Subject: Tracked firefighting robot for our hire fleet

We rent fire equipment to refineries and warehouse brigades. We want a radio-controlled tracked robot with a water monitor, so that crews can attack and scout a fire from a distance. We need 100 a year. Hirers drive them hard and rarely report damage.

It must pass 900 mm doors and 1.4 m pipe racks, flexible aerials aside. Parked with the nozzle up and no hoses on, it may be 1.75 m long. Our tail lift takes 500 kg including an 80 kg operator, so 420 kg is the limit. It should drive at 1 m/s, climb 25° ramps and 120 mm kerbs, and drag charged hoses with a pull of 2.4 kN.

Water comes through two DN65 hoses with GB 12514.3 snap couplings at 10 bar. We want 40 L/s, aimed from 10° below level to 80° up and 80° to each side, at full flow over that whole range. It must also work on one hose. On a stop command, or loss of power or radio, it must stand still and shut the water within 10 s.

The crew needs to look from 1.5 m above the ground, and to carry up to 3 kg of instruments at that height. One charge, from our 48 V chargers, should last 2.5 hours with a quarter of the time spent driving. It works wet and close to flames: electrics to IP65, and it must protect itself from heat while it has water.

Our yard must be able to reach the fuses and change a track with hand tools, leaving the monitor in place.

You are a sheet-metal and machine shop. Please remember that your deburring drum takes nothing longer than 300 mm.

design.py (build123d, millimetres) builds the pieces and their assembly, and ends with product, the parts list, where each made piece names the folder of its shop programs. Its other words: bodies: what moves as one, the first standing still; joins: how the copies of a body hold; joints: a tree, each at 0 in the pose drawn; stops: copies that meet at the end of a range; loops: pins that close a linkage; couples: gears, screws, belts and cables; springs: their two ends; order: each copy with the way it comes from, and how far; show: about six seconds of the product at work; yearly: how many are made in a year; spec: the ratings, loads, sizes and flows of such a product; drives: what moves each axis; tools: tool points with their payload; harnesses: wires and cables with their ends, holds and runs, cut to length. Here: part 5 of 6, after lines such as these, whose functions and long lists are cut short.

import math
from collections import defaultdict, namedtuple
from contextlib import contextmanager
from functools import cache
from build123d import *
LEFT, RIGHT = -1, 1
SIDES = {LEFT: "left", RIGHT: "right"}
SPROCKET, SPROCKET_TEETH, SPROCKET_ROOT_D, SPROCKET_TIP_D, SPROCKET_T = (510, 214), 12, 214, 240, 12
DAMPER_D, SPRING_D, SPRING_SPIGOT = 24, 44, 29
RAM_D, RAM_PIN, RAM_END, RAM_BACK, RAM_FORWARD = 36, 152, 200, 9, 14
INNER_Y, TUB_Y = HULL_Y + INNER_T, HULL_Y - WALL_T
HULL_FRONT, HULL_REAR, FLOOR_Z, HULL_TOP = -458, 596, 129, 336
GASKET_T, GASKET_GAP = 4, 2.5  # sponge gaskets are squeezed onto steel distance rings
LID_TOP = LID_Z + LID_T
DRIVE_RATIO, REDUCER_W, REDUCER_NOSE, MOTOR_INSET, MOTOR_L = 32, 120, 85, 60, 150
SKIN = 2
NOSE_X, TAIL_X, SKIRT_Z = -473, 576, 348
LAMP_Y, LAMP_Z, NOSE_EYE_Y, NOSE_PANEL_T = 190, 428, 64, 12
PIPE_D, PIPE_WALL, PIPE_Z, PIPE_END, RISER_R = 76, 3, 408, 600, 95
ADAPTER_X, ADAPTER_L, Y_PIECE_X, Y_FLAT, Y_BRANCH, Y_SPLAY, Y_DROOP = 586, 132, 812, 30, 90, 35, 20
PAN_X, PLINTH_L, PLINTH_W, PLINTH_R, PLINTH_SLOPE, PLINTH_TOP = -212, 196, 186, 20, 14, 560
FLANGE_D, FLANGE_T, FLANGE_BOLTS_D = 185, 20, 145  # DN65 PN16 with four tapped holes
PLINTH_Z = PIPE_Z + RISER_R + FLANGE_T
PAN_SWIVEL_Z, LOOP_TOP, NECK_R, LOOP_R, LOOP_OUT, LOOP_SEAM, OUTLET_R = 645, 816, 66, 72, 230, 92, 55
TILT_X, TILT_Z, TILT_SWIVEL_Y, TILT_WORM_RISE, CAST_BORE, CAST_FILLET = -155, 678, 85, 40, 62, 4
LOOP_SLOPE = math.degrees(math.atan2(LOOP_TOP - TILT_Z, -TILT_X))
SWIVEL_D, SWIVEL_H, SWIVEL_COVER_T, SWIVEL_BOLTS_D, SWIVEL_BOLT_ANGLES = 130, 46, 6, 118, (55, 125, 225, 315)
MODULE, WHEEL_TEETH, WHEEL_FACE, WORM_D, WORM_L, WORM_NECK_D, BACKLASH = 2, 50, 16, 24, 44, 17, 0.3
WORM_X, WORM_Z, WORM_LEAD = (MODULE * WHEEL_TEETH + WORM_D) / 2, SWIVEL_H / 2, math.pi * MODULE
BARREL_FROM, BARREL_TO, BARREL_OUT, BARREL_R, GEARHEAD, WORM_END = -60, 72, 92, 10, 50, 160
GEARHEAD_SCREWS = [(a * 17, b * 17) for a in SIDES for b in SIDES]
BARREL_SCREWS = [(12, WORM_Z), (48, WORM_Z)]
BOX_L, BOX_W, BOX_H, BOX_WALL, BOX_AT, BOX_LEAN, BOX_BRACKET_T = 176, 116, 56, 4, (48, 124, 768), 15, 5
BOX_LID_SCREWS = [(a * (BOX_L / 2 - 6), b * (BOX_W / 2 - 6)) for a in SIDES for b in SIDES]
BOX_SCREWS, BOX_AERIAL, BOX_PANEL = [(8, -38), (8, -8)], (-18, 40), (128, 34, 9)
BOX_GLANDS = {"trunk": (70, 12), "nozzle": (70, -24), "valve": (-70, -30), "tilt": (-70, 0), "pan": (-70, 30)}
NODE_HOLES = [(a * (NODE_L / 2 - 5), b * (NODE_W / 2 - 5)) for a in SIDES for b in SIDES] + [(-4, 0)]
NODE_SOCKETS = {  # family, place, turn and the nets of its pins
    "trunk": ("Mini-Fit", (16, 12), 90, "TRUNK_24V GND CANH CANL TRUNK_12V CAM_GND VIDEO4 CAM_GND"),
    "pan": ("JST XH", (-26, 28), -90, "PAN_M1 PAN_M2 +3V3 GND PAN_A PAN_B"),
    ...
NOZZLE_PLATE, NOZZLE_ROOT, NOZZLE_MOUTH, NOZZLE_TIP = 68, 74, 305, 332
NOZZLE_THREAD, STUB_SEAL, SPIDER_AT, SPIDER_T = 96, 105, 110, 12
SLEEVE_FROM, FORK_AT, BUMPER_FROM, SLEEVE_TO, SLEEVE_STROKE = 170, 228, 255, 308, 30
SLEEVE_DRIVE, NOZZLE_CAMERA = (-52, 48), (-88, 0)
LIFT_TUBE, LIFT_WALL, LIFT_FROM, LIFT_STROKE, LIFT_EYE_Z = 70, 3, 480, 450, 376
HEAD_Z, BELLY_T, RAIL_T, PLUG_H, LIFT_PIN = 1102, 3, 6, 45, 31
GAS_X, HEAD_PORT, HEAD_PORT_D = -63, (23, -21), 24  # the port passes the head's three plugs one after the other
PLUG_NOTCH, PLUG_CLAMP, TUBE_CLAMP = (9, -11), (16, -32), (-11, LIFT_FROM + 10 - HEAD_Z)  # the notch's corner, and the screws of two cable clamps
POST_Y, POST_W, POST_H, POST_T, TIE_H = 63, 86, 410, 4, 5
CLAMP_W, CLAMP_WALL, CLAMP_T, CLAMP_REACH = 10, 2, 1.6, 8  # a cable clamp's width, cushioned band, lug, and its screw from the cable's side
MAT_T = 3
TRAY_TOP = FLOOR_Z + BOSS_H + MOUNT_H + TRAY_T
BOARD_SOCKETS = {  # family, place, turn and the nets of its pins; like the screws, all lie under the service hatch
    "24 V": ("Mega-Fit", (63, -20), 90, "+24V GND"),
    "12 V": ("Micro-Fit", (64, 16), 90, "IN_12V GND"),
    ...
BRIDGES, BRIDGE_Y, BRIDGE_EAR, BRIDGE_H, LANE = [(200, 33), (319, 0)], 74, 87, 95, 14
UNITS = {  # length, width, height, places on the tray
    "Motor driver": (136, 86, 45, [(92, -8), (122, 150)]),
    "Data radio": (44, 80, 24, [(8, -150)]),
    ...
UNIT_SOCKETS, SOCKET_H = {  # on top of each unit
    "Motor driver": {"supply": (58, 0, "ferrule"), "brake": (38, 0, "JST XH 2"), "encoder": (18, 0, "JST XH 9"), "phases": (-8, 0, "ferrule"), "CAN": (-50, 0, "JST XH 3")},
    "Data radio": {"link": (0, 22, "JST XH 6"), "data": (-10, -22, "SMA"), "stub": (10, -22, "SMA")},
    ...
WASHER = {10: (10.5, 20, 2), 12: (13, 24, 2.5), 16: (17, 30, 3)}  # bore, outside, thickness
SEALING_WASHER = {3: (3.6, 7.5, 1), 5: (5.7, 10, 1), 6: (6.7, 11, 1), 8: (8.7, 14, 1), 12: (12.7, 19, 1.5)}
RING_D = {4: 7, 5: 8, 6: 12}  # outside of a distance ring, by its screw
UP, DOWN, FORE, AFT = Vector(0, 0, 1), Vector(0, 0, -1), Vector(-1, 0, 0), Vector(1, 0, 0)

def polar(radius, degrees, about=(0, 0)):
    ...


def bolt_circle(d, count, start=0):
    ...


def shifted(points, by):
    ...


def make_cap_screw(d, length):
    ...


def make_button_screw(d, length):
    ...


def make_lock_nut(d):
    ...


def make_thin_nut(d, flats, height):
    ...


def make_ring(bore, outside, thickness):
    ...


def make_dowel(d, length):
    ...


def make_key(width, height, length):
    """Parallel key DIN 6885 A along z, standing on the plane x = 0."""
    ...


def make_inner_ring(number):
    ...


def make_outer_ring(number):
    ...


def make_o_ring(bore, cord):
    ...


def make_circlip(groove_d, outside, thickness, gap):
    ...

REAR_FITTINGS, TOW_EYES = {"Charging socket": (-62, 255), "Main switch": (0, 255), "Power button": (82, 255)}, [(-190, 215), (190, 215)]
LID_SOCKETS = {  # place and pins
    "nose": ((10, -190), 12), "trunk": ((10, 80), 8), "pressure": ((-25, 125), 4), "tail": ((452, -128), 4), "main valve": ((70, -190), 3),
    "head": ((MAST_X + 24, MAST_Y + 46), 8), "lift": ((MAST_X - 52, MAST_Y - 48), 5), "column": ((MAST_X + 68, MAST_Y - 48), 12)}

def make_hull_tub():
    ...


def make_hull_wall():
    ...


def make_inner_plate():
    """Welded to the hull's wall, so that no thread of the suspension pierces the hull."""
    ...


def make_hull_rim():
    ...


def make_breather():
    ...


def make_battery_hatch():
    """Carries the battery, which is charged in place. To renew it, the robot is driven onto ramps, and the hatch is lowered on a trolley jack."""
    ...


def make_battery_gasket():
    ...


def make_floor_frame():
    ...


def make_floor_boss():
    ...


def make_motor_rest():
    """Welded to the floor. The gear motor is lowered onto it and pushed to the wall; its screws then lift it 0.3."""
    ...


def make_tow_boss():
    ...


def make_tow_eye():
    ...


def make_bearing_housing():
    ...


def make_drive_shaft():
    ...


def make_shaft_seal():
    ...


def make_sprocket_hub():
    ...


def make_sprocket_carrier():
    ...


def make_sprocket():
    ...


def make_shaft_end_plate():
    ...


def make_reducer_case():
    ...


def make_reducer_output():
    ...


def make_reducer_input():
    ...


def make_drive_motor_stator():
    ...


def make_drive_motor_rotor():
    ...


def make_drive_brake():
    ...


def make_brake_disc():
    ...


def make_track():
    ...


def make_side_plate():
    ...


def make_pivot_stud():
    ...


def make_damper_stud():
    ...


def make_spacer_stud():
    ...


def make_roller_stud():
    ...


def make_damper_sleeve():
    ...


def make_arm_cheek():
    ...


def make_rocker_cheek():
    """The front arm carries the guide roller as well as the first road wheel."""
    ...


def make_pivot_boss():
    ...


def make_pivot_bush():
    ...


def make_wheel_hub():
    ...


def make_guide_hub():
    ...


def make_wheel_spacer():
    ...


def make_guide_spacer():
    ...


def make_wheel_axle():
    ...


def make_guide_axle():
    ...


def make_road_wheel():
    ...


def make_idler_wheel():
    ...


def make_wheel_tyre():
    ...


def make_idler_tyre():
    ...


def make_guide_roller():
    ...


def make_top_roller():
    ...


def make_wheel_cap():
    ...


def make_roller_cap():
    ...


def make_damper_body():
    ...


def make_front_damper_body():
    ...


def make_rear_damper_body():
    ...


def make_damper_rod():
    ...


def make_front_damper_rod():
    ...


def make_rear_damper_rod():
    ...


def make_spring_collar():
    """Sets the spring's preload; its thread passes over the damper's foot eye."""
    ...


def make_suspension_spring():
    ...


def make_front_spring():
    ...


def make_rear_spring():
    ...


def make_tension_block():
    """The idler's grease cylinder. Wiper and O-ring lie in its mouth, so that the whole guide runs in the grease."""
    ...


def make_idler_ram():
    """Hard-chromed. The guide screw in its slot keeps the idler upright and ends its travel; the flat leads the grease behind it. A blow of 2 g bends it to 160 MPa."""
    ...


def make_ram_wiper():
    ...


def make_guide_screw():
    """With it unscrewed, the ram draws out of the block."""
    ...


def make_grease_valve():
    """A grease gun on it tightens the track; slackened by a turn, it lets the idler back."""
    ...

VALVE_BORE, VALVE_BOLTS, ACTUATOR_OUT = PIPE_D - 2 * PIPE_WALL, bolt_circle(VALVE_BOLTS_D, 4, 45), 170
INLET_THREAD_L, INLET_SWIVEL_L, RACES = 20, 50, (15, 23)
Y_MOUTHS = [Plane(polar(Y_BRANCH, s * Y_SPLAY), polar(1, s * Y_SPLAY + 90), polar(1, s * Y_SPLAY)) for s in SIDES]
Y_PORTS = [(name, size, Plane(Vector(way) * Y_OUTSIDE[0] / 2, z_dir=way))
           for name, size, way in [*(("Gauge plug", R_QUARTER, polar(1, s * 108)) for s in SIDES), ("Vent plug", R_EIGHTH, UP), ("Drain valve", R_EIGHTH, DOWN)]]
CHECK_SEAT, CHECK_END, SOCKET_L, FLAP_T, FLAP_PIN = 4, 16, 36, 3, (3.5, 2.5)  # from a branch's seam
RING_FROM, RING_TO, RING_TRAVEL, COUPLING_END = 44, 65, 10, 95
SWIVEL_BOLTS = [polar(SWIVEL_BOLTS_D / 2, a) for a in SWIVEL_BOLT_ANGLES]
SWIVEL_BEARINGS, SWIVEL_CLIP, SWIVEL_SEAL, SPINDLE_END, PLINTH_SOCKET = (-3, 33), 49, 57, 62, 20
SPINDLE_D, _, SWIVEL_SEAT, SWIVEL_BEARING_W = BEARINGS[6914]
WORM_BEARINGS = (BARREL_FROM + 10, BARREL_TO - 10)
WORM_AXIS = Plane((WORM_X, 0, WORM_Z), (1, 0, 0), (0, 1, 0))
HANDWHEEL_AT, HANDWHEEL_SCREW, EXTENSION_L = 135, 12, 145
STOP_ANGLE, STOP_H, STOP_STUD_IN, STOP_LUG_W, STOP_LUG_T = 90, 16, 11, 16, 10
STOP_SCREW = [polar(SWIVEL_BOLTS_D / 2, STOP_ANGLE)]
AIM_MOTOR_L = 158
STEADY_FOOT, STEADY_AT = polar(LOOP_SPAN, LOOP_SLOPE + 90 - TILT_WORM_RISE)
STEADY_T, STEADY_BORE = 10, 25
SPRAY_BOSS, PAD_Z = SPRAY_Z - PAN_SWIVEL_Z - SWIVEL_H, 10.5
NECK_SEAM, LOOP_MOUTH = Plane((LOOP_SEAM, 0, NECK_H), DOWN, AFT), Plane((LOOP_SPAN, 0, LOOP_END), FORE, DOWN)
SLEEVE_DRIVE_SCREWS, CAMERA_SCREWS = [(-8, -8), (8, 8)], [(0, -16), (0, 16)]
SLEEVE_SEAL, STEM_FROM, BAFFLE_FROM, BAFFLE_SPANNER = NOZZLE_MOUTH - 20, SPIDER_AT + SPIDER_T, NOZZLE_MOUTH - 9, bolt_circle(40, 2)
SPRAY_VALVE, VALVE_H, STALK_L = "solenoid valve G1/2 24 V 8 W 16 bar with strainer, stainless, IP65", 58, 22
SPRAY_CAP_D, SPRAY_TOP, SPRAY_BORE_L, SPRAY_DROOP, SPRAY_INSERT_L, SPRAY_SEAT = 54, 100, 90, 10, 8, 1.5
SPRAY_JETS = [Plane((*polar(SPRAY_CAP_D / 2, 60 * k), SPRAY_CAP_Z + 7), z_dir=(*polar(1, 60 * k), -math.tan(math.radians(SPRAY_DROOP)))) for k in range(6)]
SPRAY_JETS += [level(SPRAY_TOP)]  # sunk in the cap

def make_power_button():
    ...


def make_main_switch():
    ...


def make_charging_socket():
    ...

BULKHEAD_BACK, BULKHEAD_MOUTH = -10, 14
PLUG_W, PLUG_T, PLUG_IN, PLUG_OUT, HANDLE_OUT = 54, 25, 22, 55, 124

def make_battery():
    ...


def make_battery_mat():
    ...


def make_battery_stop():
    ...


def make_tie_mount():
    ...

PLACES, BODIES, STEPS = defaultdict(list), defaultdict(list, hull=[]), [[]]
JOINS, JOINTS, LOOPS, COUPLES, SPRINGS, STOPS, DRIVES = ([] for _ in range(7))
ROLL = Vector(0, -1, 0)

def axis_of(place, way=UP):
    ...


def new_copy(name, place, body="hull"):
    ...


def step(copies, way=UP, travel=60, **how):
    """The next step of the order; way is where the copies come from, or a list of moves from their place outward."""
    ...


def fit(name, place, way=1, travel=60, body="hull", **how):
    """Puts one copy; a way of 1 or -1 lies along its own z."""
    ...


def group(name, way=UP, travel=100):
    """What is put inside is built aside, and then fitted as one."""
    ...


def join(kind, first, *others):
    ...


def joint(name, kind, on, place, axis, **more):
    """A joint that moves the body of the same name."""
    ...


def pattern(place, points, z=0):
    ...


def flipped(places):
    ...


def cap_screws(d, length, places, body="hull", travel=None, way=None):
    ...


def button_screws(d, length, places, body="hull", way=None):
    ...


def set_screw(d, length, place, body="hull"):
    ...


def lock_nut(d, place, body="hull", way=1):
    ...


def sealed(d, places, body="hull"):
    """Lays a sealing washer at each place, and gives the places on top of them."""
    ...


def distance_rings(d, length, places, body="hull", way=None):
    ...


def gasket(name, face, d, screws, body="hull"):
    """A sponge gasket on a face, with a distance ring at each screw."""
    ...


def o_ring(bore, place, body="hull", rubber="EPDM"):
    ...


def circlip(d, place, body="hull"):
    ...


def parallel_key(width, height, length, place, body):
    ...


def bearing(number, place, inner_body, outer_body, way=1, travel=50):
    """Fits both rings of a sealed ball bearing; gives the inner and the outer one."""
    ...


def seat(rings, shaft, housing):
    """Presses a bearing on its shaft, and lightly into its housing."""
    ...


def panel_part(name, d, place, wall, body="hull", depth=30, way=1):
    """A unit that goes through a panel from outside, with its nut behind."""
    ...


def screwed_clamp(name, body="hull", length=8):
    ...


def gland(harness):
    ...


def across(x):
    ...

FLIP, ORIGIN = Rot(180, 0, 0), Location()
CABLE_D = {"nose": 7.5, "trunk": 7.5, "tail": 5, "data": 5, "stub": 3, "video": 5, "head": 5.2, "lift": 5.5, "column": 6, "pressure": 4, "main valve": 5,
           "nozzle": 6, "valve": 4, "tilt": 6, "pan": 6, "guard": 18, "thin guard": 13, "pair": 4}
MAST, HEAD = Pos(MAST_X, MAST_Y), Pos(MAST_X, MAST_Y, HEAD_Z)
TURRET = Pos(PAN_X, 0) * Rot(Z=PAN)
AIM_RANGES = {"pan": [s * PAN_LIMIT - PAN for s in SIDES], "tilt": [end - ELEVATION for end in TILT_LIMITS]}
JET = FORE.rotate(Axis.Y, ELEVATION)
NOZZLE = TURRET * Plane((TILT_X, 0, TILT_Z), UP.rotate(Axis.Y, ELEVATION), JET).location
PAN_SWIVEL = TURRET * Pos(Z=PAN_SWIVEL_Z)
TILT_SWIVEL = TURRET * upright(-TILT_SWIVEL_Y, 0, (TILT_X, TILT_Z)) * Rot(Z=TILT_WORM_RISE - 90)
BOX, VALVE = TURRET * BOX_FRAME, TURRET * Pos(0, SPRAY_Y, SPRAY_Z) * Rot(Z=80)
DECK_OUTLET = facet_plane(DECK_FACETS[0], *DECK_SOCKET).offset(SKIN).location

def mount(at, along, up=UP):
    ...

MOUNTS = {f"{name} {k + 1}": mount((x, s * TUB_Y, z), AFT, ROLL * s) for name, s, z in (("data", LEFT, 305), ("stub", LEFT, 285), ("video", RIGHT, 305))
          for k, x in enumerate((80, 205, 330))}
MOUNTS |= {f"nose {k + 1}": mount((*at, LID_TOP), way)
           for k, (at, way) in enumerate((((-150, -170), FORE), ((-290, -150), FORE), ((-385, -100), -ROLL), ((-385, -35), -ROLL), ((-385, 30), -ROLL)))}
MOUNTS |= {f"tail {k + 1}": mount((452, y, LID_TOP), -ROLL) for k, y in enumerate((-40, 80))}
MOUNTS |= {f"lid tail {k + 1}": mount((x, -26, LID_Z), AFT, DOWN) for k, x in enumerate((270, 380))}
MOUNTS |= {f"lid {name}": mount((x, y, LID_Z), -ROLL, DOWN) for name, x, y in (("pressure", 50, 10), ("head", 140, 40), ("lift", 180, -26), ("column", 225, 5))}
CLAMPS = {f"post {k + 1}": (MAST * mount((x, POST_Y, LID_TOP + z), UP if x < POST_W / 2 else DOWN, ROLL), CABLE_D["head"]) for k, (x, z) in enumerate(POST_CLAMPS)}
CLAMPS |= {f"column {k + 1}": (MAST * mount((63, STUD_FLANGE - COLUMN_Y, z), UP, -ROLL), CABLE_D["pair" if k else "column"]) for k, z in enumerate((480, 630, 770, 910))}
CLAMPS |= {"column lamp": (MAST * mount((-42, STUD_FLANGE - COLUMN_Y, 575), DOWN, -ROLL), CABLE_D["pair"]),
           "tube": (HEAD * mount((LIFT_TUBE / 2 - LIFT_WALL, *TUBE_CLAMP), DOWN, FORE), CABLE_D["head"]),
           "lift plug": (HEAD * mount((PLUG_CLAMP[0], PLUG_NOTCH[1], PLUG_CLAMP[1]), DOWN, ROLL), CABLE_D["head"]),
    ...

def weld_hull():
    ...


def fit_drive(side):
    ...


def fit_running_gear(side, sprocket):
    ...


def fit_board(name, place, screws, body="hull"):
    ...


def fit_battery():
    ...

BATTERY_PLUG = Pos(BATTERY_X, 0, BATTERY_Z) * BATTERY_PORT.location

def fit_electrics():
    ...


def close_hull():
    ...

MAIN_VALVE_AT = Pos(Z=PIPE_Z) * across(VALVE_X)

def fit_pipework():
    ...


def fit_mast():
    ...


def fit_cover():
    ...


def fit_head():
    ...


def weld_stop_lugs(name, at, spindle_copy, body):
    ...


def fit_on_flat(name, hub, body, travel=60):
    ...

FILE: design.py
def fit_swivel(name, at, inner, lugs, *clamps):
    """Bearings, stop and worm drive on a spindle of the body `inner`; the housing belongs to the pan link."""
    shaft, worm = at * WORM_AXIS.location, f"{name} worm"
    cover = fit("Swivel cover", at, 1, 80, "pan")
    join("press", bearing(6914, at * Pos(Z=SWIVEL_BEARINGS[0]), inner, "pan", 1, 70)[1], cover)
    parallel_key(8, 5, 20, at * Pos(32, 0, WORM_Z), inner)
    wheel = fit("Worm wheel", at, body=inner)
    _, ring = bearing(6914, at * Pos(Z=SWIVEL_BEARINGS[1]), inner, "pan")
    circlip(SPINDLE_D, at * Pos(Z=SWIVEL_CLIP + 0.05), inner)
    o_ring(66, at * Pos(Z=SWIVEL_SEAL) * FLIP, inner)
    stud = at * Pos(STOP_SCREW[0]) * FLIP
    with group(f"{name} housing", axis_of(at)):
        housing = join("press", fit("Gear housing", at, body="pan"), ring)
        set_screw(6, 40, stud * Pos(Z=40 - STOP_STUD_IN), "pan")
        for clamp in clamps:
            screwed_clamp(clamp, "pan")
    stop, = distance_rings(6, STOP_H, [stud * Pos(Z=SWIVEL_COVER_T)], "pan", [axis_of(stud) * 25, axis_of(at, -ROLL) * 200])
    lock_nut(6, stud * Pos(Z=SWIVEL_COVER_T + STOP_H), "pan", [axis_of(stud) * 10, axis_of(at, -ROLL) * 200])
    STOPS.extend({"joint": name, "at": end, "between": [stop, lug]} for end, lug in zip(AIM_RANGES[name], lugs))
    screw = fit("Worm", shaft, 1, 130, worm, lead=WORM_LEAD, at=shaft.position)
    for z, way in zip(WORM_BEARINGS, SIDES):
        seat(bearing(6201, shaft * Pos(Z=z), worm, "pan", way, 110), screw, housing)
    fit("Worm plug", shaft * Pos(Z=BARREL_FROM), -1, body="pan")
    head = shaft * Pos(Z=BARREL_TO)
    by = step([new_copy("Aim motor", head, "pan"), new_copy("Aim motor output", head, worm)], axis_of(shaft), 100)
    cap_screws(4, 60, pattern(head, GEARHEAD_SCREWS, GEARHEAD), "pan")
    joint(worm, "hinge", "pan", shaft, axis_of(shaft))
    COUPLES.append({"follows": worm, "drive": name, "ratio": WHEEL_TEETH, "between": [screw, wheel]})
    DRIVES.append({"joint": name, "by": by, "rated": 60, "peak": 76, "speed": 18, "brake": True})


def fit_nozzle():
    with group("bracket", axis_of(NOZZLE)):
        fit("Nozzle bracket", NOZZLE * Pos(Z=NOZZLE_PLATE), body="tilt")
        screwed_clamp("bracket", "tilt", 6)
    o_ring(66, NOZZLE * Pos(Z=STUB_SEAL) * FLIP, "tilt")
    with group("barrel", axis_of(NOZZLE)):
        fit("Nozzle barrel", NOZZLE, body="tilt")
        o_ring(75, NOZZLE * Pos(Z=SLEEVE_SEAL) * FLIP, "tilt")
        fit("Nozzle spider", NOZZLE * Pos(Z=SPIDER_AT), -1, body="tilt")
        fit("Baffle stem", NOZZLE, 1, 220, "tilt")
        fit("Baffle", NOZZLE, body="tilt")
        sleeve = fit("Nozzle sleeve", NOZZLE, 1, 170, "sleeve")
        join("glue", fit("Nozzle bumper", NOZZLE, 1, 90, "sleeve"), sleeve)
    drive = NOZZLE * Pos(*SLEEVE_DRIVE, NOZZLE_ROOT)
    fork = NOZZLE * Pos(Z=FORK_AT) * Rot(Z=math.degrees(math.atan2(*SLEEVE_DRIVE[::-1])))
    by = step([new_copy("Sleeve actuator", drive, "tilt"), new_copy("Sleeve actuator rod", drive, "sleeve")], axis_of(fork, AFT))
    fit("Sleeve fork", fork, axis_of(fork, AFT), body="sleeve")
    cap_screws(6, 16, [NOZZLE * Pos(*SLEEVE_DRIVE, FORK_AT + 5)], "sleeve")
    fit("Nozzle camera", NOZZLE * Pos(*NOZZLE_CAMERA, NOZZLE_ROOT), body="tilt")
    cap_screws(4, 12, flipped(pattern(NOZZLE, shifted(SLEEVE_DRIVE_SCREWS, SLEEVE_DRIVE) + shifted(CAMERA_SCREWS, NOZZLE_CAMERA), NOZZLE_PLATE)), "tilt")
    joint("sleeve", "slide", "tilt", NOZZLE * Pos(Z=FORK_AT), axis_of(NOZZLE), range=[0, SLEEVE_STROKE])
    STOPS.extend({"joint": "sleeve", "at": end, "between": by} for end in (0, SLEEVE_STROKE))
    DRIVES.append({"joint": "sleeve", "by": by, "rated": 400, "peak": 600, "speed": 6, "brake": True})


def fit_junction_box():
    fit("Box bracket", TURRET, axis_of(TURRET, AFT), 80, "pan")
    cap_screws(5, 12, pattern(PAN_SWIVEL * across(BARREL_OUT + BOX_BRACKET_T), BARREL_SCREWS), "pan")
    with group("junction box", axis_of(BOX)):
        fit("Junction box", BOX, body="pan")
        for harness, at in BOX_GLANDS.items():
            GLANDS["box", harness] = fit(gland(harness), BOX * Pos(at) * FLIP, body="pan")
        panel_part("Monitor antenna", 12, BOX * mount((-BOX_L / 2, *BOX_AERIAL), UP, FORE), BOX_WALL, "pan")
    button_screws(5, 10, sealed(5, pattern(BOX, BOX_SCREWS, BOX_WALL), "pan"), "pan")
    sealed(3, pattern(BOX, NODE_HOLES, BOX_WALL), "pan")
    fit_board("Monitor board", BOX * Pos(Z=BOX_WALL + SEALING_WASHER[3][2]), NODE_HOLES, "pan")


def fit_monitor():
    joint("pan", "hinge", "hull", PAN_SWIVEL * Pos(Z=WORM_Z), UP, range=AIM_RANGES["pan"])
    joint("tilt", "hinge", "pan", TILT_SWIVEL * Pos(Z=WORM_Z), -axis_of(TILT_SWIVEL), range=AIM_RANGES["tilt"])
    plinth, tilt_shaft = Pos(PAN_X, 0, PLINTH_Z), TILT_SWIVEL * WORM_AXIS.location
    with group("plinth"):
        lugs = weld_stop_lugs("pan", PAN_SWIVEL, join("weld", fit("Pan spindle", PAN_SWIVEL), fit("Plinth", plinth, -1)), "hull")
        o_ring(88, plinth * Pos(Z=0.95))
        screwed_clamp("plinth")
    cap_screws(16, 40, pattern(Pos(PAN_X, 0), bolt_circle(FLANGE_BOLTS_D, 4, 45), PLINTH_TOP - 17), travel=200)
    fit_swivel("pan", PAN_SWIVEL, "hull", lugs, "under barrel", "behind barrel")
    fit_on_flat("Handwheel", PAN_SWIVEL * WORM_AXIS.offset(HANDWHEEL_AT).location, "pan worm")
    with group("monitor"):
        flange, steady = PAN_SWIVEL * Pos(Z=SWIVEL_H) * Rot(Z=-90), tilt_shaft * Pos(Z=STEADY_AT - STEADY_T / 2)
        neck = fit("Neck elbow", flange, body="pan")
        fit("Seam ring", flange * NECK_SEAM.location, body="pan")
        loop = join("weld", fit("Loop", TILT_SWIVEL * Pos(Z=SWIVEL_H) * Rot(Z=LOOP_SLOPE + 90 - TILT_WORM_RISE), body="pan"), neck)
        lug = join("weld", fit("Steady lug", steady, axis_of(steady, AFT), body="pan"), loop)
        for swivel, casting in ((PAN_SWIVEL, neck), (TILT_SWIVEL, loop)):
            join("press", fit("Seal sleeve", swivel * Pos(Z=SWIVEL_H), -1, body="pan"), casting)
        with group("tilt swivel", [axis_of(TILT_SWIVEL) * -18, axis_of(TILT_SWIVEL, AFT) * 250]):
            elbow = fit("Outlet elbow", TURRET * Plane((TILT_X, -OUTLET_R, TILT_Z), JET, -ROLL).location, body="tilt")
            join("weld", fit("Nozzle stub", NOZZLE, body="tilt"), elbow)
            lugs = weld_stop_lugs("tilt", TILT_SWIVEL, join("weld", fit("Tilt spindle", TILT_SWIVEL, body="tilt"), elbow), "tilt")
            fit_swivel("tilt", TILT_SWIVEL, "tilt", lugs)
        cap_screws(5, 65, flipped(pattern(TILT_SWIVEL, SWIVEL_BOLTS, -SWIVEL_COVER_T)), "pan")
        fit_on_flat("Handwheel extension", tilt_shaft * Pos(Z=HANDWHEEL_AT), "tilt worm", 100)
        join("press", fit("Steady bush", steady * Pos(Z=STEADY_T) * FLIP, -1, 120, "pan"), lug)
        fit_on_flat("Handwheel", tilt_shaft * Pos(Z=HANDWHEEL_AT + EXTENSION_L), "tilt worm")
        fit_nozzle()
    for x, y in SWIVEL_BOLTS:
        aside = [AFT * 300] if x > 0 else [FORE * 12, ROLL * -300]
        cap_screws(5, 70, [PAN_SWIVEL * Pos(x, y, SWIVEL_H + PAD_Z)], "pan", way=[UP * 77, *(axis_of(TURRET, move) for move in aside)])
        lock_nut(5, PAN_SWIVEL * Pos(x, y, -SWIVEL_COVER_T) * FLIP, "pan", [DOWN * 30, axis_of(TURRET, Vector(x, 2 * y)) * 2])
    step([new_copy("Spray valve", VALVE, "pan"), new_copy("Valve coil", VALVE * Pos(Z=28) * across(22), "pan")])
    fit("Spray stalk", VALVE * Pos(Z=VALVE_H), body="pan")
    with group("spray head"):
        head = VALVE * Pos(Z=VALVE_H + STALK_L)
        fit("Spray head", head, body="pan")
        for plane in SPRAY_JETS:
            fit("Spray insert", head * plane.offset(1 - SPRAY_SEAT).location, body="pan")
    fit_junction_box()
    gasket("Box gasket", BOX * Pos(Z=BOX_H), 4, BOX_LID_SCREWS, "pan")
    fit("Box lid", BOX * Pos(Z=BOX_H + GASKET_GAP), body="pan")
    cap_screws(4, 16, pattern(BOX, BOX_LID_SCREWS, BOX_H + GASKET_GAP + BOX_WALL), "pan")


Y_PIECE = Pos(Y_PIECE_X, 0, PIPE_Z) * Rot(0, Y_DROOP, 0)
COUPLINGS = {side: Y_PIECE * mouth.location for side, mouth in zip(SIDES.values(), Y_MOUTHS)}


def fit_coupling(side, at):
    flaps, ring = {f"{side} flap {k + 1}": at * Rot(Z=180 * k) for k in (0, 1)}, f"{side} push ring"
    valve, *plates = step([new_copy("Check valve", at, "inlet"), *(new_copy("Check flap", place, flap) for flap, place in flaps.items())], axis_of(at))
    for (flap, place), plate in zip(flaps.items(), plates):
        joint(flap, "hinge", "inlet", place * Pos(FLAP_PIN[0], 0, FLAP_PIN[1]), axis_of(place, -ROLL), range=[0, 90], holds_by="load")
        STOPS.extend({"joint": flap, "at": end, "between": [valve, plate]} for end in (0, 90))
    halves = step([new_copy("Hose coupling", at, "inlet"), new_copy("Push ring", at, ring)], axis_of(at))
    joint(ring, "slide", "inlet", at * Pos(Z=RING_FROM), axis_of(at), range=[0, RING_TRAVEL], holds_by="hand")
    STOPS.extend({"joint": ring, "at": end, "between": halves} for end in (0, RING_TRAVEL))


def fit_inlet():
    mouth = Pos(Z=PIPE_Z) * across(ADAPTER_X + ADAPTER_L)
    step([new_copy("Inlet swivel", mouth), new_copy("Swivel collar", mouth, "inlet")], AFT)
    joint("inlet", "hinge", "hull", mouth * Pos(Z=sum(RACES) / 2), AFT, holds_by="load")
    with group("inlet", AFT):
        join("weld", fit("Y piece", Y_PIECE, body="inlet"), fit("Inlet neck", mouth, -1, body="inlet"), *[fit("Branch socket", at, body="inlet") for at in COUPLINGS.values()])
        for name, _, port in Y_PORTS:
            fit(name, Y_PIECE * port.location, body="inlet")
        for side, at in COUPLINGS.items():
            fit_coupling(side, at)


GLANDS, TIES = {}, {}
weld_hull()
for track_side in SIDES:
    fit_running_gear(track_side, fit_drive(track_side))
fit_battery()
fit_electrics()
close_hull()
fit_pipework()
fit_mast()
fit_cover()
fit_head()
fit_monitor()
fit_inlet()


# ---------------------------------------------------------------- Wiring
# 48 V, 80 A: battery with its 100 A fuse and plug, main switch and contactor, all in 16 mm2; from there a 40 A fuse and 10 mm2
#   for each motor driver (35 A), and back through the minus bar. Each driver has three phases, an encoder and Hall cable and a
#   48 V brake cable to its motor, and CAN to the controller board. The charging socket goes to the battery's protected charge port.
# 24 V, 9.8 A rated and 12.5 A at the bridges' limits, from a converter of 16.7 A behind the auxiliary fuse 15 A, in 2.5 mm2. On the controller
#   board, each behind its own fuse: the headlamps (nose); beacon and warning lamps (column, tail); the rest passes the motor relay.
# MOTOR_24V, 8.9 A, behind that relay, which the controller can drop too: the lift's H-bridge (lift cable); a fuse for the main valve (main
#   valve cable, with its PWM line); and a fuse of 8 A for the trunk (6 A), which leads with CAN to the monitor board: H-bridges and
#   feedback inputs for pan, tilt and sleeve (pan, tilt and nozzle cables), and a switch for the spray valve (valve cable).
# 12 V, 3.2 A: second converter, and a fuse each for data radio, video radio, nose (camera, range sensor, loudspeaker), head (cameras,
#   gas detector), sensors (heat, water pressure) and trunk (nozzle camera).
# Either rail feeds, through diodes, both boards' logic and the fuse of the stop button (tail), so that the robot still drives with the 24 V shorted.
#   The button feeds the coils of the contactor and of the motor relay. So it cuts all seven drives: the tracks' brakes and the main valve close
#   by their springs, and the worms and screws lock themselves.
# Video and CAN run in screened pairs, and the cameras have their own return. Every cable but the aerials parts at a potted socket
# in the lid; where a jacket ends outside the hull, a glue-lined shrink boot covers it and each branch as far as its plug.

HARNESSES = []
LENGTHS = {  # free lengths of each harness, in the order of its runs
    "battery": [285, 130, 255, 107], "switch to contactor": [105], "drives": [140], "auxiliary": [160, 92], "24 V plus": [120], "24 V minus": [130], "24 V": [190],
    "12 V plus": [200], "12 V minus": [105], "12 V": [230], "charging": [315, 130, 300], "coil": [175, 155], "start": [165, 315],
    "left supply": [135, 135, 130, 86], "left phases": [150, 255], "left encoder": [120, 245], "left brake": [100, 210], "left driver": [155],
    "right supply": [180, 125, 205], "right phases": [320], "right encoder": [230], "right brake": [145], "right driver": [305], "data": [155], "video": [295],
    "data aerial": [160, 130, 130, 185, 155], "stub aerial": [130, 130, 130, 150, 170], "video aerial": [155, 130, 130, 185, 155], "nose lead": [215],
    "trunk lead": [265], "pressure lead": [250, 165], "tail lead": [265, 115, 150], "main valve lead": [195], "head lead": [235, 225], "lift lead": [200, 150],
    "column lead": [205, 145], "nose": [165, 150, 16, 145, 110, 70, 70, 260, 190, 190, 190], "tail": [90, 16, 170, 110, 120], "main valve": [140],
    "pressure": [190], "deck": [210], "lift": [275], "column": [78, 16, 95, 165, 115, 140, 145, 145, 145], "head": [81, 130, 130, 110, 440, 580, 35, 55, 140, 125],
    "trunk": [121, 485, 205, 19, 17, 80], "tilt": [270, 17, 60], "pan": [135, 17, 60], "monitor aerial": [100], "valve": [110, 19, 295],
    "nozzle": [65, 17, 19, 166, 575, 40, 125, 90],
}
CORES = "red black white brown green yellow grey pink blue violet orange turquoise beige".split()
AMPS = {"+24V": 10, "TRUNK_24V": 6, "MAIN_24V": 0.9, "IN_12V": 3.2, "STOP": 0.4, "COIL": 0.4, "VIDEO_12V": 0.9, "HEAD_12V": 0.8, "NOSE_12V": 0.5, "LAMP_24V": 0.9,
        "VALVE_24V": 0.4, "PAN_M": 2.5, "TILT_M": 2.5, "LIFT_M": 2.1, "SLEEVE_M": 0.7, "BRAKE": 0.5}
KINDS = {"nose": "0.25 screened twisted cable", "trunk": "0.25 screened twisted robot cable", "pressure": "0.25 screened cable", "tail": "0.25 cable",
         "head": "0.14 screened twisted robot cable", "lift": "0.34 screened cable", "column": "0.25 cable", "main valve": "0.34 cable"}
TRAY_FITTED, LID_FITTED, BOARD_FITTED = "@tray", "@lid", "Monitor board-1"
GUARD, THIN_GUARD, BOOT = "grey conduit 14", "grey conduit 10", "shrink"
Node = namedtuple("Node", "table name data")


def end(name, on, by, at, out, **more):
    return Node("ends", name, {"on": on, "by": by, "at": at, "out": out, **more})


def place_of(copy):
    name, k = copy.rsplit("-", 1)
    return PLACES[name][int(k) - 1]


def back_of(copy, depth, by, **more):
    """The socket at the back of a panel unit."""
    place = place_of(copy)
    return end(copy.lower(), copy, by, point(place, 0, 0, -depth), -axis_of(place), row=axis_of(place, AFT), **more)


def potted(where, name):
    return back_of(GLANDS[where, name], -BULKHEAD_BACK, "lead")


def plugged(where, name, **more):
    """The plug on a bulkhead socket."""
    place, size = place_of(GLANDS[where, name]), "M17" if name == "trunk" else "M12"
    return end(f"{where} plug", GLANDS[where, name], f"{size} {LID_SOCKETS[name][1]}", point(place, 0, 0, BULKHEAD_MOUTH), axis_of(place), **more)


def wet_end(copy, depth, **more):
    """Outside the hull, plugs are sealed."""
    return back_of(copy, depth, "M8 3", keyed="labels", **more)


def on_unit(unit, socket, k=1, **more):
    *_, height, places = UNITS[unit]
    x, y, by = UNIT_SOCKETS[unit][socket]
    return end(unit.lower(), f"{unit}-{k}", by, point(Pos(places[k - 1]), x, y, TRAY_TOP + height + SOCKET_H), UP, row=-ROLL, **more)


def on_board(socket, board="Controller board", **more):
    sockets = BOARD_SOCKETS if board == "Controller board" else NODE_SOCKETS
    return Node("ends", board.lower(), {"board": f"{board}-1", "ref": f"J{list(sockets).index(socket) + 1}", **more})


def in_box(socket):
    """From a socket of the monitor board, in an arch under the lid, to its gland."""
    middle = (Vector(NODE_SOCKETS[socket][1]) + Vector(BOX_GLANDS[socket])) / 2
    return [on_board(socket, "Monitor board", fitted_in_place=True, keyed="labels"), point(BOX, middle.X, middle.Y, BOX_H - 7), gripped("box", socket)]


def strip(on, at, along, after):
    return Node("ends", "strip", {"on": on, "by": "strip", "at": at, "along": along, "after": after})


def point(place, x, y, z):
    return (place * Pos(x, y, z)).position


def gripped(where, name):
    place = place_of(GLANDS[where, name])
    return Node("holds", f"{where} gland", {"by": GLANDS[where, name], "at": point(place, 0, 0, 7.5), "along": axis_of(place)})


def guard_end(gland):
    """Where a conduit ends, just outside a gland."""
    return Node("holds", f"{gland.name} cuff", {"at": gland.data["at"] + gland.data["along"] * 19, "along": gland.data["along"]})


def tied(name, cable):
    return Node("holds", name, {"tie": TIES[name], "at": point(MOUNTS[name], 0, 0, TIE_H + CABLE_D[cable] / 2), "along": axis_of(MOUNTS[name], AFT)})


def clamped(name):
    place, d = CLAMPS[name]
    return Node("holds", name, {"by": TIES[name], "at": point(place, 0, d / 2 + CLAMP_REACH, d / 2 + CLAMP_WALL), "along": axis_of(place, AFT)})


def on_bridge(k, lane, d):
    x, y = BRIDGES[k - 1]
    return Node("holds", f"bridge {k}", {"tie": f"Bridge pad-{k}", "at": (x, y + lane * LANE, TRAY_TOP + BRIDGE_H + SKIN + MAT_T + d / 2), "along": AFT})


def harness(name, after, *runs, wires=(), cables=()):
    """A run lists ends, holds and points; a word at its head is its cover."""
    entry, lengths = {"name": name, "after": after, "ends": {}, "holds": {}, "runs": [], "wires": list(wires), "cables": list(cables)}, iter(LENGTHS.get(name, ()))
    for run in runs:
        via = []
        for item in run:
            if isinstance(item, Node):
                entry[item.table][item.name] = item.data
                via += [item.name] if item is run[-1] else [item.name, next(lengths, 0)]
            elif not isinstance(item, str):
                via.append(item)
        entry["runs"].append({"via": via, "cover": run[0]} if isinstance(run[0], str) else via)
    HARNESSES.append(entry)


def wire(name, net, size, amps, *run):
    harness(name, TRAY_FITTED, run, wires=[[net, f"{run[0].name}.1", f"{run[-1].name}.1", size, amps]])


def cable(kind, d, first, last, nets):
    """A cable whose cores run from pin to pin of the same number; a return carries what the core before it does."""
    cores = []
    for k, net in enumerate(nets.split()):
        returns = k and net in ("GND", "CAM_GND", "LAMPS", "WARN", "BEACON", "VALVE")
        amps = cores[-1][4] if returns else next((a for word, a in AMPS.items() if net.startswith(word)), 0.2)
        cores.append([net, str(k + 1), str(k + 1), CORES[k] + " 0.75 mm2" * (amps == AMPS["TRUNK_24V"]), amps])
    return {"kind": f"{len(cores)}x{kind}", "d": d, "from": first.name, "to": last.name, "cores": cores}


def lead(name, kind, d, nets, *run, after=TRAY_FITTED):
    harness(name, after, run, cables=[cable(kind, d, run[0], run[-1], nets)])


def board_lead(socket, kind, d, *run, title=None, after=TRAY_FITTED, **more):
    lead(title or socket, kind, d, BOARD_SOCKETS[socket][3], on_board(socket, **more), *run, after=after)


def fanned(trunk, *units, at="to"):
    """The cores of a stripped cable, dealt out in turn to (end, its pins)."""
    pins = [f"{unit.name}.{k}" for unit, numbers in units for k in numbers]
    size = trunk["kind"].split()[0].split("x")[1]
    return [[net, f"{trunk[at]}.{core}", pin, colour if "mm2" in colour else f"{size} mm2 {colour}", amps] for (net, _, core, colour, amps), pin in zip(trunk["cores"], pins)]

def wire_supply():
    plug, charge_port = (end("battery", "Battery-1", by, point(BATTERY_PLUG, 0, y, PLUG_OUT), AFT, row=-ROLL, drawn="Battery plug-1")
                         for by, y in (("SB175", 0), ("Powerpole 2", -PLUG_T / 2 - 5)))
    y, z = REAR_FITTINGS["Main switch"]
    switch = {s: end("switch", "Main switch-1", "ferrule", (HULL_REAR - 40, y + 14 * s, z), FORE) for s in SIDES}
    red, black, tie = "16 mm2 silicone red", "16 mm2 silicone black", on_bridge(2, 1, 15)
    harness("battery", "Battery plug-1", [plug, (45, -30, 285), (100, 42, 280), on_bridge(1, 1, 15), tie], [tie, (450, -20, 285), switch[LEFT]], [tie, on_unit("Minus bar", "in")],
            wires=[["BAT+", "battery.1", "switch.1", red, 80], ["BAT-", "battery.2", "minus bar.1", black, 80]])
    wire("switch to contactor", "+48V", red, 80, switch[RIGHT], (500, 6, 262), on_unit("Contactor", "in"))
    wire("drives", "DRIVE+", red, 70, on_unit("Contactor", "drives"), on_unit("Drive fuses", "in"))
    wire("auxiliary", "+48V", red, 11, on_unit("Contactor", "auxiliary"), on_bridge(2, -4, 9), on_unit("Auxiliary fuse", "in"))
    for rail, kind, d, amps in (("24 V", "2.5 cable", 8.3, 9), ("12 V", "0.75 cable", 5.5, 2.2)):
        wire(f"{rail} plus", "AUX_48V", "2.5 mm2 silicone red", amps, on_unit("Auxiliary fuse", rail), on_unit(f"Converter {rail}", "plus"))
        wire(f"{rail} minus", "BAT-", "2.5 mm2 silicone black", amps, on_unit("Minus bar", rail), on_unit(f"Converter {rail}", "minus"))
        board_lead(rail, kind, d, on_unit(f"Converter {rail}", "out"))
    harness("charging", "Battery plug-1", [charge_port, (35, -30, 262), (90, 70, 265), on_bridge(1, 3, 7), on_bridge(2, 3, 7), (440, -25, 305), back_of("Charging socket-1", 24, "XT60")],
            wires=[[net, f"battery.{k}", f"charging socket-1.{k}", f"2.5 mm2 silicone {CORES[k - 1]}", 15] for k, net in ((1, "CHARGE+"), (2, "CHARGE-"))])
    board_lead("coil", "0.25 cable", 4, on_bridge(2, -2, 4), on_unit("Contactor", "coil"))
    board_lead("start", "0.14 cable", 4, on_bridge(2, -3, 4), (450, 50, 290), back_of("Power button-1", 24, "JST PH 4"))


def wire_drive(side):
    """The left driver stands in the middle, and leaves the room under the service hatch to the controller board; its cables cross the first bridge."""
    name, k, y = SIDES[side], 1 + (side == RIGHT), side * (TUB_Y - MOTOR_INSET)
    stator, face = f"Drive motor stator-{k}", SPROCKET[0] - REDUCER_NOSE
    ties = [on_bridge(2, 4, 13)] if side == RIGHT else [on_bridge(2, -1, 13), on_bridge(1, -1, 13)]

    def way(lane, d, z):
        return [(225, y, z)] if side == RIGHT else [on_bridge(1, lane, d), (244, -90, z - 6)]

    harness(f"{name} supply", TRAY_FITTED, [on_unit("Drive fuses", name), ties[0]], [on_unit("Minus bar", name), ties[0]], [*ties, on_unit("Motor driver", "supply", k, pitch=10)],
            wires=[[f"{name.upper()}+", "drive fuses.1", "motor driver.1", "10 mm2 silicone red", 35], ["BAT-", "minus bar.1", "motor driver.2", "10 mm2 silicone black", 35]])
    windings = end("motor", stator, "lead", (face - 90, y, SPROCKET[1] + 55), UP, row=-ROLL, pitch=6)
    harness(f"{name} phases", TRAY_FITTED, ["braid", on_unit("Motor driver", "phases", k, pitch=8), *way(-4, 12, 325), windings],
            wires=[[phase, f"motor driver.{n}", f"motor.{n}", f"6 mm2 silicone {colour}", 35]
                   for n, phase, colour in ((1, "U", "yellow"), (2, "V", "green"), (3, "W", "blue"))])
    lead(f"{name} encoder", "0.14 screened cable", 5.5, "ENC_5V GND ENC_A ENC_B ENC_Z HALL_U HALL_V HALL_W MOTOR_HEAT",
         on_unit("Motor driver", "encoder", k, keyed="labels"), *way(-3, 5.5, 305), end("encoder", stator, "lead", (face - MOTOR_L + 15, y, SPROCKET[1] + 55), UP))
    lead(f"{name} brake", "0.25 cable", 4, "BRAKE GND", on_unit("Motor driver", "brake", k, keyed="labels"), *way(-2, 4, 283),
         end("brake", f"Drive brake-{k}", "lead", (face - MOTOR_L - 26, y, SPROCKET[1] + 48), UP))
    board_lead(f"{name} driver", "0.25 twisted cable", 4.5, on_unit("Motor driver", "CAN", k), keyed="both sockets lie on one bus and may be swapped")


def wire_radios():
    board_lead("data", "0.25 cable", 5, on_unit("Data radio", "link"))
    board_lead("video", "0.14 screened cable", 5.5, on_unit("Video radio", "link"))
    for name, radio, depth, coax in (("data", "Data radio", 14, "RG58"), ("stub", "Data radio", 12, "RG174"), ("video", "Video radio", 14, "RG58")):
        run = [on_unit(radio, name, keyed="coloured sleeves"), *(tied(f"{name} {k}", name) for k in (1, 2, 3)), gripped("lid", name),
               back_of(f"{name.title()} antenna-1", depth, "SMA", fitted_in_place=True)]
        harness(f"{name} aerial", TRAY_FITTED, run, cables=[{"kind": f"{coax} coax", "d": CABLE_D[name], "from": run[0].name, "to": run[-1].name, "amps": 0.3}])


def wire_lid():
    """The sockets' leads are plugged to the board through the service hatch, and come up with the lid."""
    for name in LID_SOCKETS:
        ties = [tied(tie, name) for tie in MOUNTS if tie.startswith(f"lid {name}")]
        board_lead(name, KINDS[name], CABLE_D[name], *ties, potted("lid", name), title=f"{name} lead", after=LID_FITTED)


def branched(name, run, branches, *units, more=()):
    """A cable from a socket of the lid, whose cores part under a boot for several units."""
    trunk = cable(KINDS[name], CABLE_D[name], run[0], run[-1], BOARD_SOCKETS[name][3])
    harness(name, LID_FITTED, run, *([BOOT, *branch] for branch in branches), wires=[*fanned(trunk, *units), *more], cables=[trunk])


def past(tie, on, after, run=16):
    """Where a jacket ends, just beyond a tie."""
    return strip(on, tie.data["at"] + tie.data["along"] * run, tie.data["along"], after)


def wire_cover():
    ties = [tied(f"nose {k + 1}", "nose") for k in range(5)]
    lamps, bare = [wet_end(f"Headlamp-{k}", 34) for k in (1, 2)], past(ties[1], "Hull lid-1", LID_FITTED)
    middle = [wet_end("Range sensor-1", 44), end("speaker", "Loudspeaker-1", "M8 4", (NOSE_X + 26, 0, LAMP_Z), AFT), wet_end("Nose camera-1", 44)]
    branched("nose", [plugged("lid", "nose", exit=FORE), *ties[:2], bare], [[bare, lamps[0]], [bare, *ties[2:], lamps[1]], *zip(ties[2:], middle)],
             (lamps[0], "12"), *zip(middle, ("123", "1234", "123")),
             more=[[net, f"strip.{k}", f"{lamps[1].name}.{k}", f"0.25 mm2 {CORES[k - 1]}", 0.45] for k, net in ((1, "LAMP_24V"), (2, "LAMPS"))])
    tie, stop, lamp = tied("tail 1", "tail"), wet_end("Stop button-1", 30), wet_end("Warning lamp-1", 24)
    bare = past(tie, "Hull lid-1", LID_FITTED)
    branched("tail", [plugged("lid", "tail", exit=-ROLL), tie, bare], [[bare, stop], [bare, tied("tail 2", "pair"), lamp]], (stop, "12"), (lamp, "12"))
    actuator = end("actuator", "Main valve-1", "lead", point(MAIN_VALVE_AT, -ACTUATOR_OUT, 28, -40), ROLL)
    lead("main valve", KINDS["main valve"], CABLE_D["main valve"], BOARD_SOCKETS["main valve"][3], plugged("lid", "main valve"), actuator, after="@pipework")
    gauge = end("transmitter", "Pressure transmitter-1", "M8 3", point(PLACES["Pressure transmitter"][0], 0, 0, 40), AFT, exit=-ROLL)
    lead("pressure", KINDS["pressure"], CABLE_D["pressure"], BOARD_SOCKETS["pressure"][3], plugged("lid", "pressure"), gauge, after="@pipework")
    lead("deck", KINDS["trunk"], CABLE_D["trunk"], NODE_SOCKETS["trunk"][3], plugged("lid", "trunk", fitted_in_place=True), (-20, 12, 475), potted("deck", "trunk"), after="@cover")


def wire_mast():
    lead("lift", KINDS["lift"], CABLE_D["lift"], BOARD_SOCKETS["lift"][3], plugged("lid", "lift"), point(MAST, -54, -50, LIFT_EYE_Z + 160),
         end("actuator", "Lift actuator-1", "lead", point(MAST, -62, 12, LIFT_EYE_Z + 150), UP), after="Lift actuator-1")
    ties = [clamped(f"column {k}") for k in (1, 2, 3, 4)]
    bare, beacon = past(ties[0], "Column front-1", "@column"), wet_end("Beacon-1", 24, exit=DOWN)
    lamp, heat = wet_end("Warning lamp-2", 24, exit=DOWN), wet_end("Heat sensor-1", 22, exit=DOWN)
    branches = [[bare, beacon], [bare, point(MAST, 20, -60, 535), clamped("column lamp"), lamp], [bare, *ties[1:], heat]]
    branched("column", [plugged("lid", "column"), ties[0], bare], branches, (beacon, "12"), (lamp, "12"), (heat, "123"))
    top = clamped("lift plug")
    bare = past(top, "Lift plug-1", "@lift plug", PLUG_CLAMP[1] - BELLY_T)
    cameras = [wet_end(f"Head camera-{k}", 50, exit=DOWN) for k in (1, 2)]
    gas = end("gas", "Gas detector-1", "M8 4", point(HEAD, GAS_X + 31, 0, 32), AFT, row=-ROLL)
    run = [plugged("lid", "head"), *(clamped(f"post {k}") for k in (1, 2, 3)), point(MAST, 42, 55, LID_TOP + POST_H + 10), clamped("post 4"),
           point(MAST, 68, 54, LIFT_FROM), point(MAST, 52, 14, LIFT_FROM - 80), clamped("tube"), top, bare]
    branched("head", run, [[bare, unit] for unit in (gas, *cameras)], (gas, "1234"), *((camera, "23") for camera in cameras),
             more=[["HEAD_12V", "strip.1", f"{camera.name}.1", "0.14 mm2 red", 0.25] for camera in cameras])


def stripped_in_box(socket):
    """The way from a gland of the junction box to its socket; jacket and screen end just inside."""
    plug, _, grip = in_box(socket)
    return [grip, strip(grip.data["by"], point(BOX, *BOX_GLANDS[socket], 9.5), axis_of(BOX), BOARD_FITTED), plug]


def wire_monitor():
    turn = [point(TURRET, *polar(76, 60 + 60 * k), PLINTH_TOP + 14 + 11 * k) for k in range(5)]
    plug, box = plugged("deck", "trunk", exit=axis_of(DECK_OUTLET, Vector(-1, 1).normalized())), stripped_in_box("trunk")
    trunk = cable(KINDS["trunk"], CABLE_D["trunk"], plug, box[1], NODE_SOCKETS["trunk"][3])
    harness("trunk", BOARD_FITTED, [GUARD, plug, clamped("plinth"), *turn, clamped("under barrel"), point(TURRET, 110, 70, 642), guard_end(box[0])],
            [guard_end(box[0]), *box], wires=fanned(trunk, (box[2], "12345678")), cables=[trunk])
    for name, k, side, way in (("tilt", 2, 1, [(-66, -20, 745), (-62, 60, 728)]), ("pan", 1, -1, [(-45, 150, 725)])):
        place, box = PLACES["Aim motor"][k - 1], stripped_in_box(name)
        motor = end("motor", f"Aim motor-{k}", "lead", point(place, 60 - AIM_MOTOR_L, side * 24, GEARHEAD / 2), axis_of(place, ROLL) * -side)
        trunk = cable("0.34 screened twisted cable", CABLE_D[name], motor, box[1], NODE_SOCKETS[name][3])
        harness(name, BOARD_FITTED, [motor, *(point(TURRET, *p) for p in way), *box], wires=fanned(trunk, (box[2], "123456")), cables=[trunk])
    socket = Node("ends", "monitor board", {"board": BOARD_FITTED, "ref": f"J{len(NODE_SOCKETS) + 1}", "exit": axis_of(BOX, FORE)})
    aerial = back_of("Monitor antenna-1", 9, "lead")
    harness("monitor aerial", BOARD_FITTED, [socket, aerial], cables=[{"kind": "1.13 coax", "d": 1.13, "from": socket.name, "to": aerial.name, "amps": 0.1}])
    box, coil = in_box("valve"), end("coil", "Valve coil-1", "lead", point(VALVE, 44, -20, 28), axis_of(VALVE, ROLL))
    harness("valve", BOARD_FITTED, [*box, guard_end(box[-1])],
            [THIN_GUARD, guard_end(box[-1]), point(TURRET, 0, 62, 738), point(TURRET, 55, 30, 800), coil],
            cables=[cable("0.25 cable", CABLE_D["valve"], box[0], coil, NODE_SOCKETS["valve"][3])])
    box, tie = stripped_in_box("nozzle"), clamped("bracket")
    bare = strip("Nozzle bracket-1", tie.data["at"] - tie.data["along"] * 40, -tie.data["along"], BOARD_FITTED)._replace(name="boot")
    actuator = end("actuator", "Sleeve actuator-1", "lead", point(NOZZLE, SLEEVE_DRIVE[0], SLEEVE_DRIVE[1] + 17, NOZZLE_ROOT + 14), axis_of(NOZZLE, -ROLL))
    camera = end("camera", "Nozzle camera-1", "lead", point(NOZZLE, NOZZLE_CAMERA[0], 25, NOZZLE_ROOT + 14), axis_of(NOZZLE, -ROLL))
    trunk = cable("0.25 screened twisted robot cable", CABLE_D["nozzle"], box[1], bare, NODE_SOCKETS["nozzle"][3])
    sag = [point(TURRET, *p) for p in ((40, -115, 625), (-80, -85, 595), (-240, 0, 580))]
    harness("nozzle", BOARD_FITTED, [*box[::-1], guard_end(box[0])],
            [THIN_GUARD, guard_end(box[0]), point(TURRET, 118, 50, 675), clamped("behind barrel"), *sag, tie], [tie, bare],
            [f"grey {BOOT}", bare, point(NOZZLE, -55, 70, 58), actuator], [f"grey {BOOT}", bare, point(NOZZLE, -80, 40, 60), camera],
            wires=fanned(trunk, (box[2], "12345678"), at="from") + fanned(trunk, (actuator, "12345"), (camera, "123")), cables=[trunk])


wire_supply()
for track_side in SIDES:
    wire_drive(track_side)
wire_radios()
wire_lid()
wire_cover()
wire_mast()
wire_monitor()

if __name__ == "__main__":
    assembly = Compound(children=[
        *[at * make_hull_tub() for at in PLACES["Hull tub"]],  # Hull tub
        *[at * make_floor_boss() for at in PLACES["Floor boss"]],  # Floor boss
        *[at * make_floor_frame() for at in PLACES["Floor frame"]],  # Floor frame
        *[at * make_motor_rest() for at in PLACES["Motor rest"]],  # Motor rest
        *[at * make_tow_boss() for at in PLACES["Tow boss"]],  # Tow boss
        *[at * make_hull_wall() for at in PLACES["Hull wall"]],  # Hull wall
        *[at * make_hull_rim() for at in PLACES["Hull rim"]],  # Hull rim
        *[at * make_inner_plate() for at in PLACES["Inner plate"]],  # Inner plate
        *[at * make_tie_mount() for at in PLACES["Tie mount"]],  # Tie mount
        *[at * make_ring(*SEALING_WASHER[12]) for at in PLACES["Sealing washer M12"]],  # Sealing washer M12
        *[at * make_tow_eye() for at in PLACES["Tow eye"]],  # Tow eye
        *[at * make_main_switch() for at in PLACES["Main switch"]],  # Main switch
        *[at * make_thin_nut(22, 26, 4) for at in PLACES["Panel nut M22"]],  # Panel nut M22
        *[at * make_charging_socket() for at in PLACES["Charging socket"]],  # Charging socket
        *[at * make_power_button() for at in PLACES["Power button"]],  # Power button
        *[at * make_breather() for at in PLACES["Breather"]],  # Breather
        *[at * make_thin_nut(16, 20, 4) for at in PLACES["Panel nut M16"]],  # Panel nut M16
        *[at * make_reducer_case() for at in PLACES["Reducer case"]],  # Reducer case
        *[at * make_reducer_input() for at in PLACES["Reducer input"]],  # Reducer input
        *[at * make_reducer_output() for at in PLACES["Reducer output"]],  # Reducer output
        *[at * make_drive_motor_stator() for at in PLACES["Drive motor stator"]],  # Drive motor stator
        *[at * make_drive_motor_rotor() for at in PLACES["Drive motor rotor"]],  # Drive motor rotor
        *[at * make_cap_screw(8, 25) for at in PLACES["Cap screw M8x25, thread lock"]],  # Cap screw M8x25, thread lock
        *[at * make_drive_brake() for at in PLACES["Drive brake"]],  # Drive brake
        *[at * make_brake_disc() for at in PLACES["Brake disc"]],  # Brake disc
        *[at * make_cap_screw(5, 50) for at in PLACES["Cap screw M5x50, thread lock"]],  # Cap screw M5x50, thread lock
        *[at * make_button_screw(6, 16) for at in PLACES["Button screw M6x16, thread lock"]],  # Button screw M6x16, thread lock
        *[at * make_bearing_housing() for at in PLACES["Bearing housing"]],  # Bearing housing
        *[at * make_shaft_seal() for at in PLACES["Shaft seal"]],  # Shaft seal
        *[at * make_drive_shaft() for at in PLACES["Drive shaft"]],  # Drive shaft
        *[at * make_inner_ring(6207) for at in PLACES["Bearing 6207 inner ring"]],  # Bearing 6207 inner ring
        *[at * make_outer_ring(6207) for at in PLACES["Bearing 6207 outer ring"]],  # Bearing 6207 outer ring
        *[at * make_key(10, 8, 70) for at in PLACES["Parallel key 10x8x70"]],  # Parallel key 10x8x70
        *[at * make_key(10, 8, 36) for at in PLACES["Parallel key 10x8x36"]],  # Parallel key 10x8x36
        *[at * make_o_ring(124, 2.5) for at in PLACES["O-ring 124x2.5"]],  # O-ring 124x2.5
        *[at * make_ring(*SEALING_WASHER[8]) for at in PLACES["Sealing washer M8"]],  # Sealing washer M8
        *[at * make_cap_screw(8, 30) for at in PLACES["Cap screw M8x30, thread lock"]],  # Cap screw M8x30, thread lock
        *[at * make_sprocket_hub() for at in PLACES["Sprocket hub"]],  # Sprocket hub
        *[at * make_sprocket_carrier() for at in PLACES["Sprocket carrier"]],  # Sprocket carrier
        *[at * make_cap_screw(10, 20) for at in PLACES["Cap screw M10x20, thread lock"]],  # Cap screw M10x20, thread lock
        *[at * make_sprocket() for at in PLACES["Sprocket"]],  # Sprocket
        *[at * make_cap_screw(8, 20) for at in PLACES["Cap screw M8x20, thread lock"]],  # Cap screw M8x20, thread lock
        *[at * make_shaft_end_plate() for at in PLACES["Shaft end plate"]],  # Shaft end plate
        *[at * make_cap_screw(12, 30) for at in PLACES["Cap screw M12x30, thread lock"]],  # Cap screw M12x30, thread lock
        *[at * make_ring(*WASHER[12]) for at in PLACES["Washer M12"]],  # Washer M12
        *[at * make_pivot_stud() for at in PLACES["Pivot stud"]],  # Pivot stud
        *[at * make_damper_stud() for at in PLACES["Damper stud"]],  # Damper stud
        *[at * make_spacer_stud() for at in PLACES["Spacer stud"]],  # Spacer stud
        *[at * make_roller_stud() for at in PLACES["Roller stud"]],  # Roller stud
        *[at * make_pivot_boss() for at in PLACES["Pivot boss"]],  # Pivot boss
        *[at * make_rocker_cheek() for at in PLACES["Rocker cheek"]],  # Rocker cheek
        *[at * make_wheel_hub() for at in PLACES["Wheel hub"]],  # Wheel hub
        *[at * make_guide_hub() for at in PLACES["Guide hub"]],  # Guide hub
        *[at * make_pivot_bush() for at in PLACES["Pivot bush"]],  # Pivot bush
        *[at * make_damper_body() for at in PLACES["Damper body"]],  # Damper body
        *[at * make_front_damper_body() for at in PLACES["Front damper body"]],  # Front damper body
        *[at * make_rear_damper_body() for at in PLACES["Rear damper body"]],  # Rear damper body
        *[at * make_front_spring() for at in PLACES["Front spring"]],  # Front spring
        *[at * make_front_damper_rod() for at in PLACES["Front damper rod"]],  # Front damper rod
        *[at * make_suspension_spring() for at in PLACES["Suspension spring"]],  # Suspension spring
        *[at * make_spring_collar() for at in PLACES["Spring collar"]],  # Spring collar
        *[at * make_thin_nut(DAMPER_D, 30, 4) for at in PLACES["Collar nut M24"]],  # Collar nut M24
        *[at * make_cap_screw(8, 40) for at in PLACES["Cap screw M8x40, thread lock"]],  # Cap screw M8x40, thread lock
        *[at * make_lock_nut(8) for at in PLACES["Lock nut M8"]],  # Lock nut M8
        *[at * make_inner_ring(6204) for at in PLACES["Bearing 6204 inner ring"]],  # Bearing 6204 inner ring
        *[at * make_outer_ring(6204) for at in PLACES["Bearing 6204 outer ring"]],  # Bearing 6204 outer ring
        *[at * make_wheel_spacer() for at in PLACES["Wheel spacer"]],  # Wheel spacer
        *[at * make_road_wheel() for at in PLACES["Road wheel"]],  # Road wheel
        *[at * make_wheel_tyre() for at in PLACES["Wheel tyre"]],  # Wheel tyre
        *[at * make_wheel_axle() for at in PLACES["Wheel axle"]],  # Wheel axle
        *[at * make_ring(*WASHER[16]) for at in PLACES["Washer M16"]],  # Washer M16
        *[at * make_lock_nut(16) for at in PLACES["Lock nut M16"]],  # Lock nut M16
        *[at * make_wheel_cap() for at in PLACES["Wheel cap"]],  # Wheel cap
        *[at * make_button_screw(5, 12) for at in PLACES["Button screw M5x12, thread lock"]],  # Button screw M5x12, thread lock
        *[at * make_inner_ring(6002) for at in PLACES["Bearing 6002 inner ring"]],  # Bearing 6002 inner ring
        *[at * make_outer_ring(6002) for at in PLACES["Bearing 6002 outer ring"]],  # Bearing 6002 outer ring
        *[at * make_guide_spacer() for at in PLACES["Guide spacer"]],  # Guide spacer
        *[at * make_guide_roller() for at in PLACES["Guide roller"]],  # Guide roller
        *[at * make_guide_axle() for at in PLACES["Guide axle"]],  # Guide axle
        *[at * make_lock_nut(12) for at in PLACES["Lock nut M12"]],  # Lock nut M12
        *[at * make_roller_cap() for at in PLACES["Roller cap"]],  # Roller cap
        *[at * make_button_screw(4, 10) for at in PLACES["Button screw M4x10, thread lock"]],  # Button screw M4x10, thread lock
        *[at * make_arm_cheek() for at in PLACES["Arm cheek"]],  # Arm cheek
        *[at * make_damper_rod() for at in PLACES["Damper rod"]],  # Damper rod
        *[at * make_rear_damper_rod() for at in PLACES["Rear damper rod"]],  # Rear damper rod
        *[at * make_rear_spring() for at in PLACES["Rear spring"]],  # Rear spring
        *[at * make_dowel(10, 24) for at in PLACES["Dowel 10x24"]],  # Dowel 10x24
        *[at * make_tension_block() for at in PLACES["Tension block"]],  # Tension block
        *[at * make_o_ring(RAM_D, 2.5) for at in PLACES["O-ring 36x2.5"]],  # O-ring 36x2.5
        *[at * make_ram_wiper() for at in PLACES["Ram wiper"]],  # Ram wiper
        *[at * make_guide_screw() for at in PLACES["Guide screw"]],  # Guide screw
        *[at * make_idler_ram() for at in PLACES["Idler ram"]],  # Idler ram
        *[at * make_idler_wheel() for at in PLACES["Idler wheel"]],  # Idler wheel
        *[at * make_idler_tyre() for at in PLACES["Idler tyre"]],  # Idler tyre
        *[at * make_grease_valve() for at in PLACES["Grease valve"]],  # Grease valve
        *[at * make_top_roller() for at in PLACES["Top roller"]],  # Top roller
        *[at * make_circlip(14.3, 19, 1, 2) for at in PLACES["Circlip 15"]],  # Circlip 15
        *[at * make_damper_sleeve() for at in PLACES["Damper sleeve"]],  # Damper sleeve
        *[at * make_side_plate() for at in PLACES["Side plate"]],  # Side plate
        *[at * make_ring(*WASHER[10]) for at in PLACES["Washer M10"]],  # Washer M10
        *[at * make_cap_screw(10, 25) for at in PLACES["Cap screw M10x25, thread lock"]],  # Cap screw M10x25, thread lock
        *[at * make_track() for at in PLACES["Track"]],  # Track
        *[at * make_battery_hatch() for at in PLACES["Battery hatch"]],  # Battery hatch
        *[at * make_battery_stop() for at in PLACES["Battery stop"]],  # Battery stop
        *[at * make_battery_gasket() for at in PLACES["Battery gasket"]],  # Battery gasket
        *[at * make_ring(6.3, RING_D[6], 2.5) for at in PLACES["Distance ring 6x2.5"]],  # Distance ring 6x2.5
        *[at * make_battery_mat() for at in PLACES["Battery mat"]],  # Battery mat
        *[at * make_battery() for at in PLACES["Battery"]],  # Battery
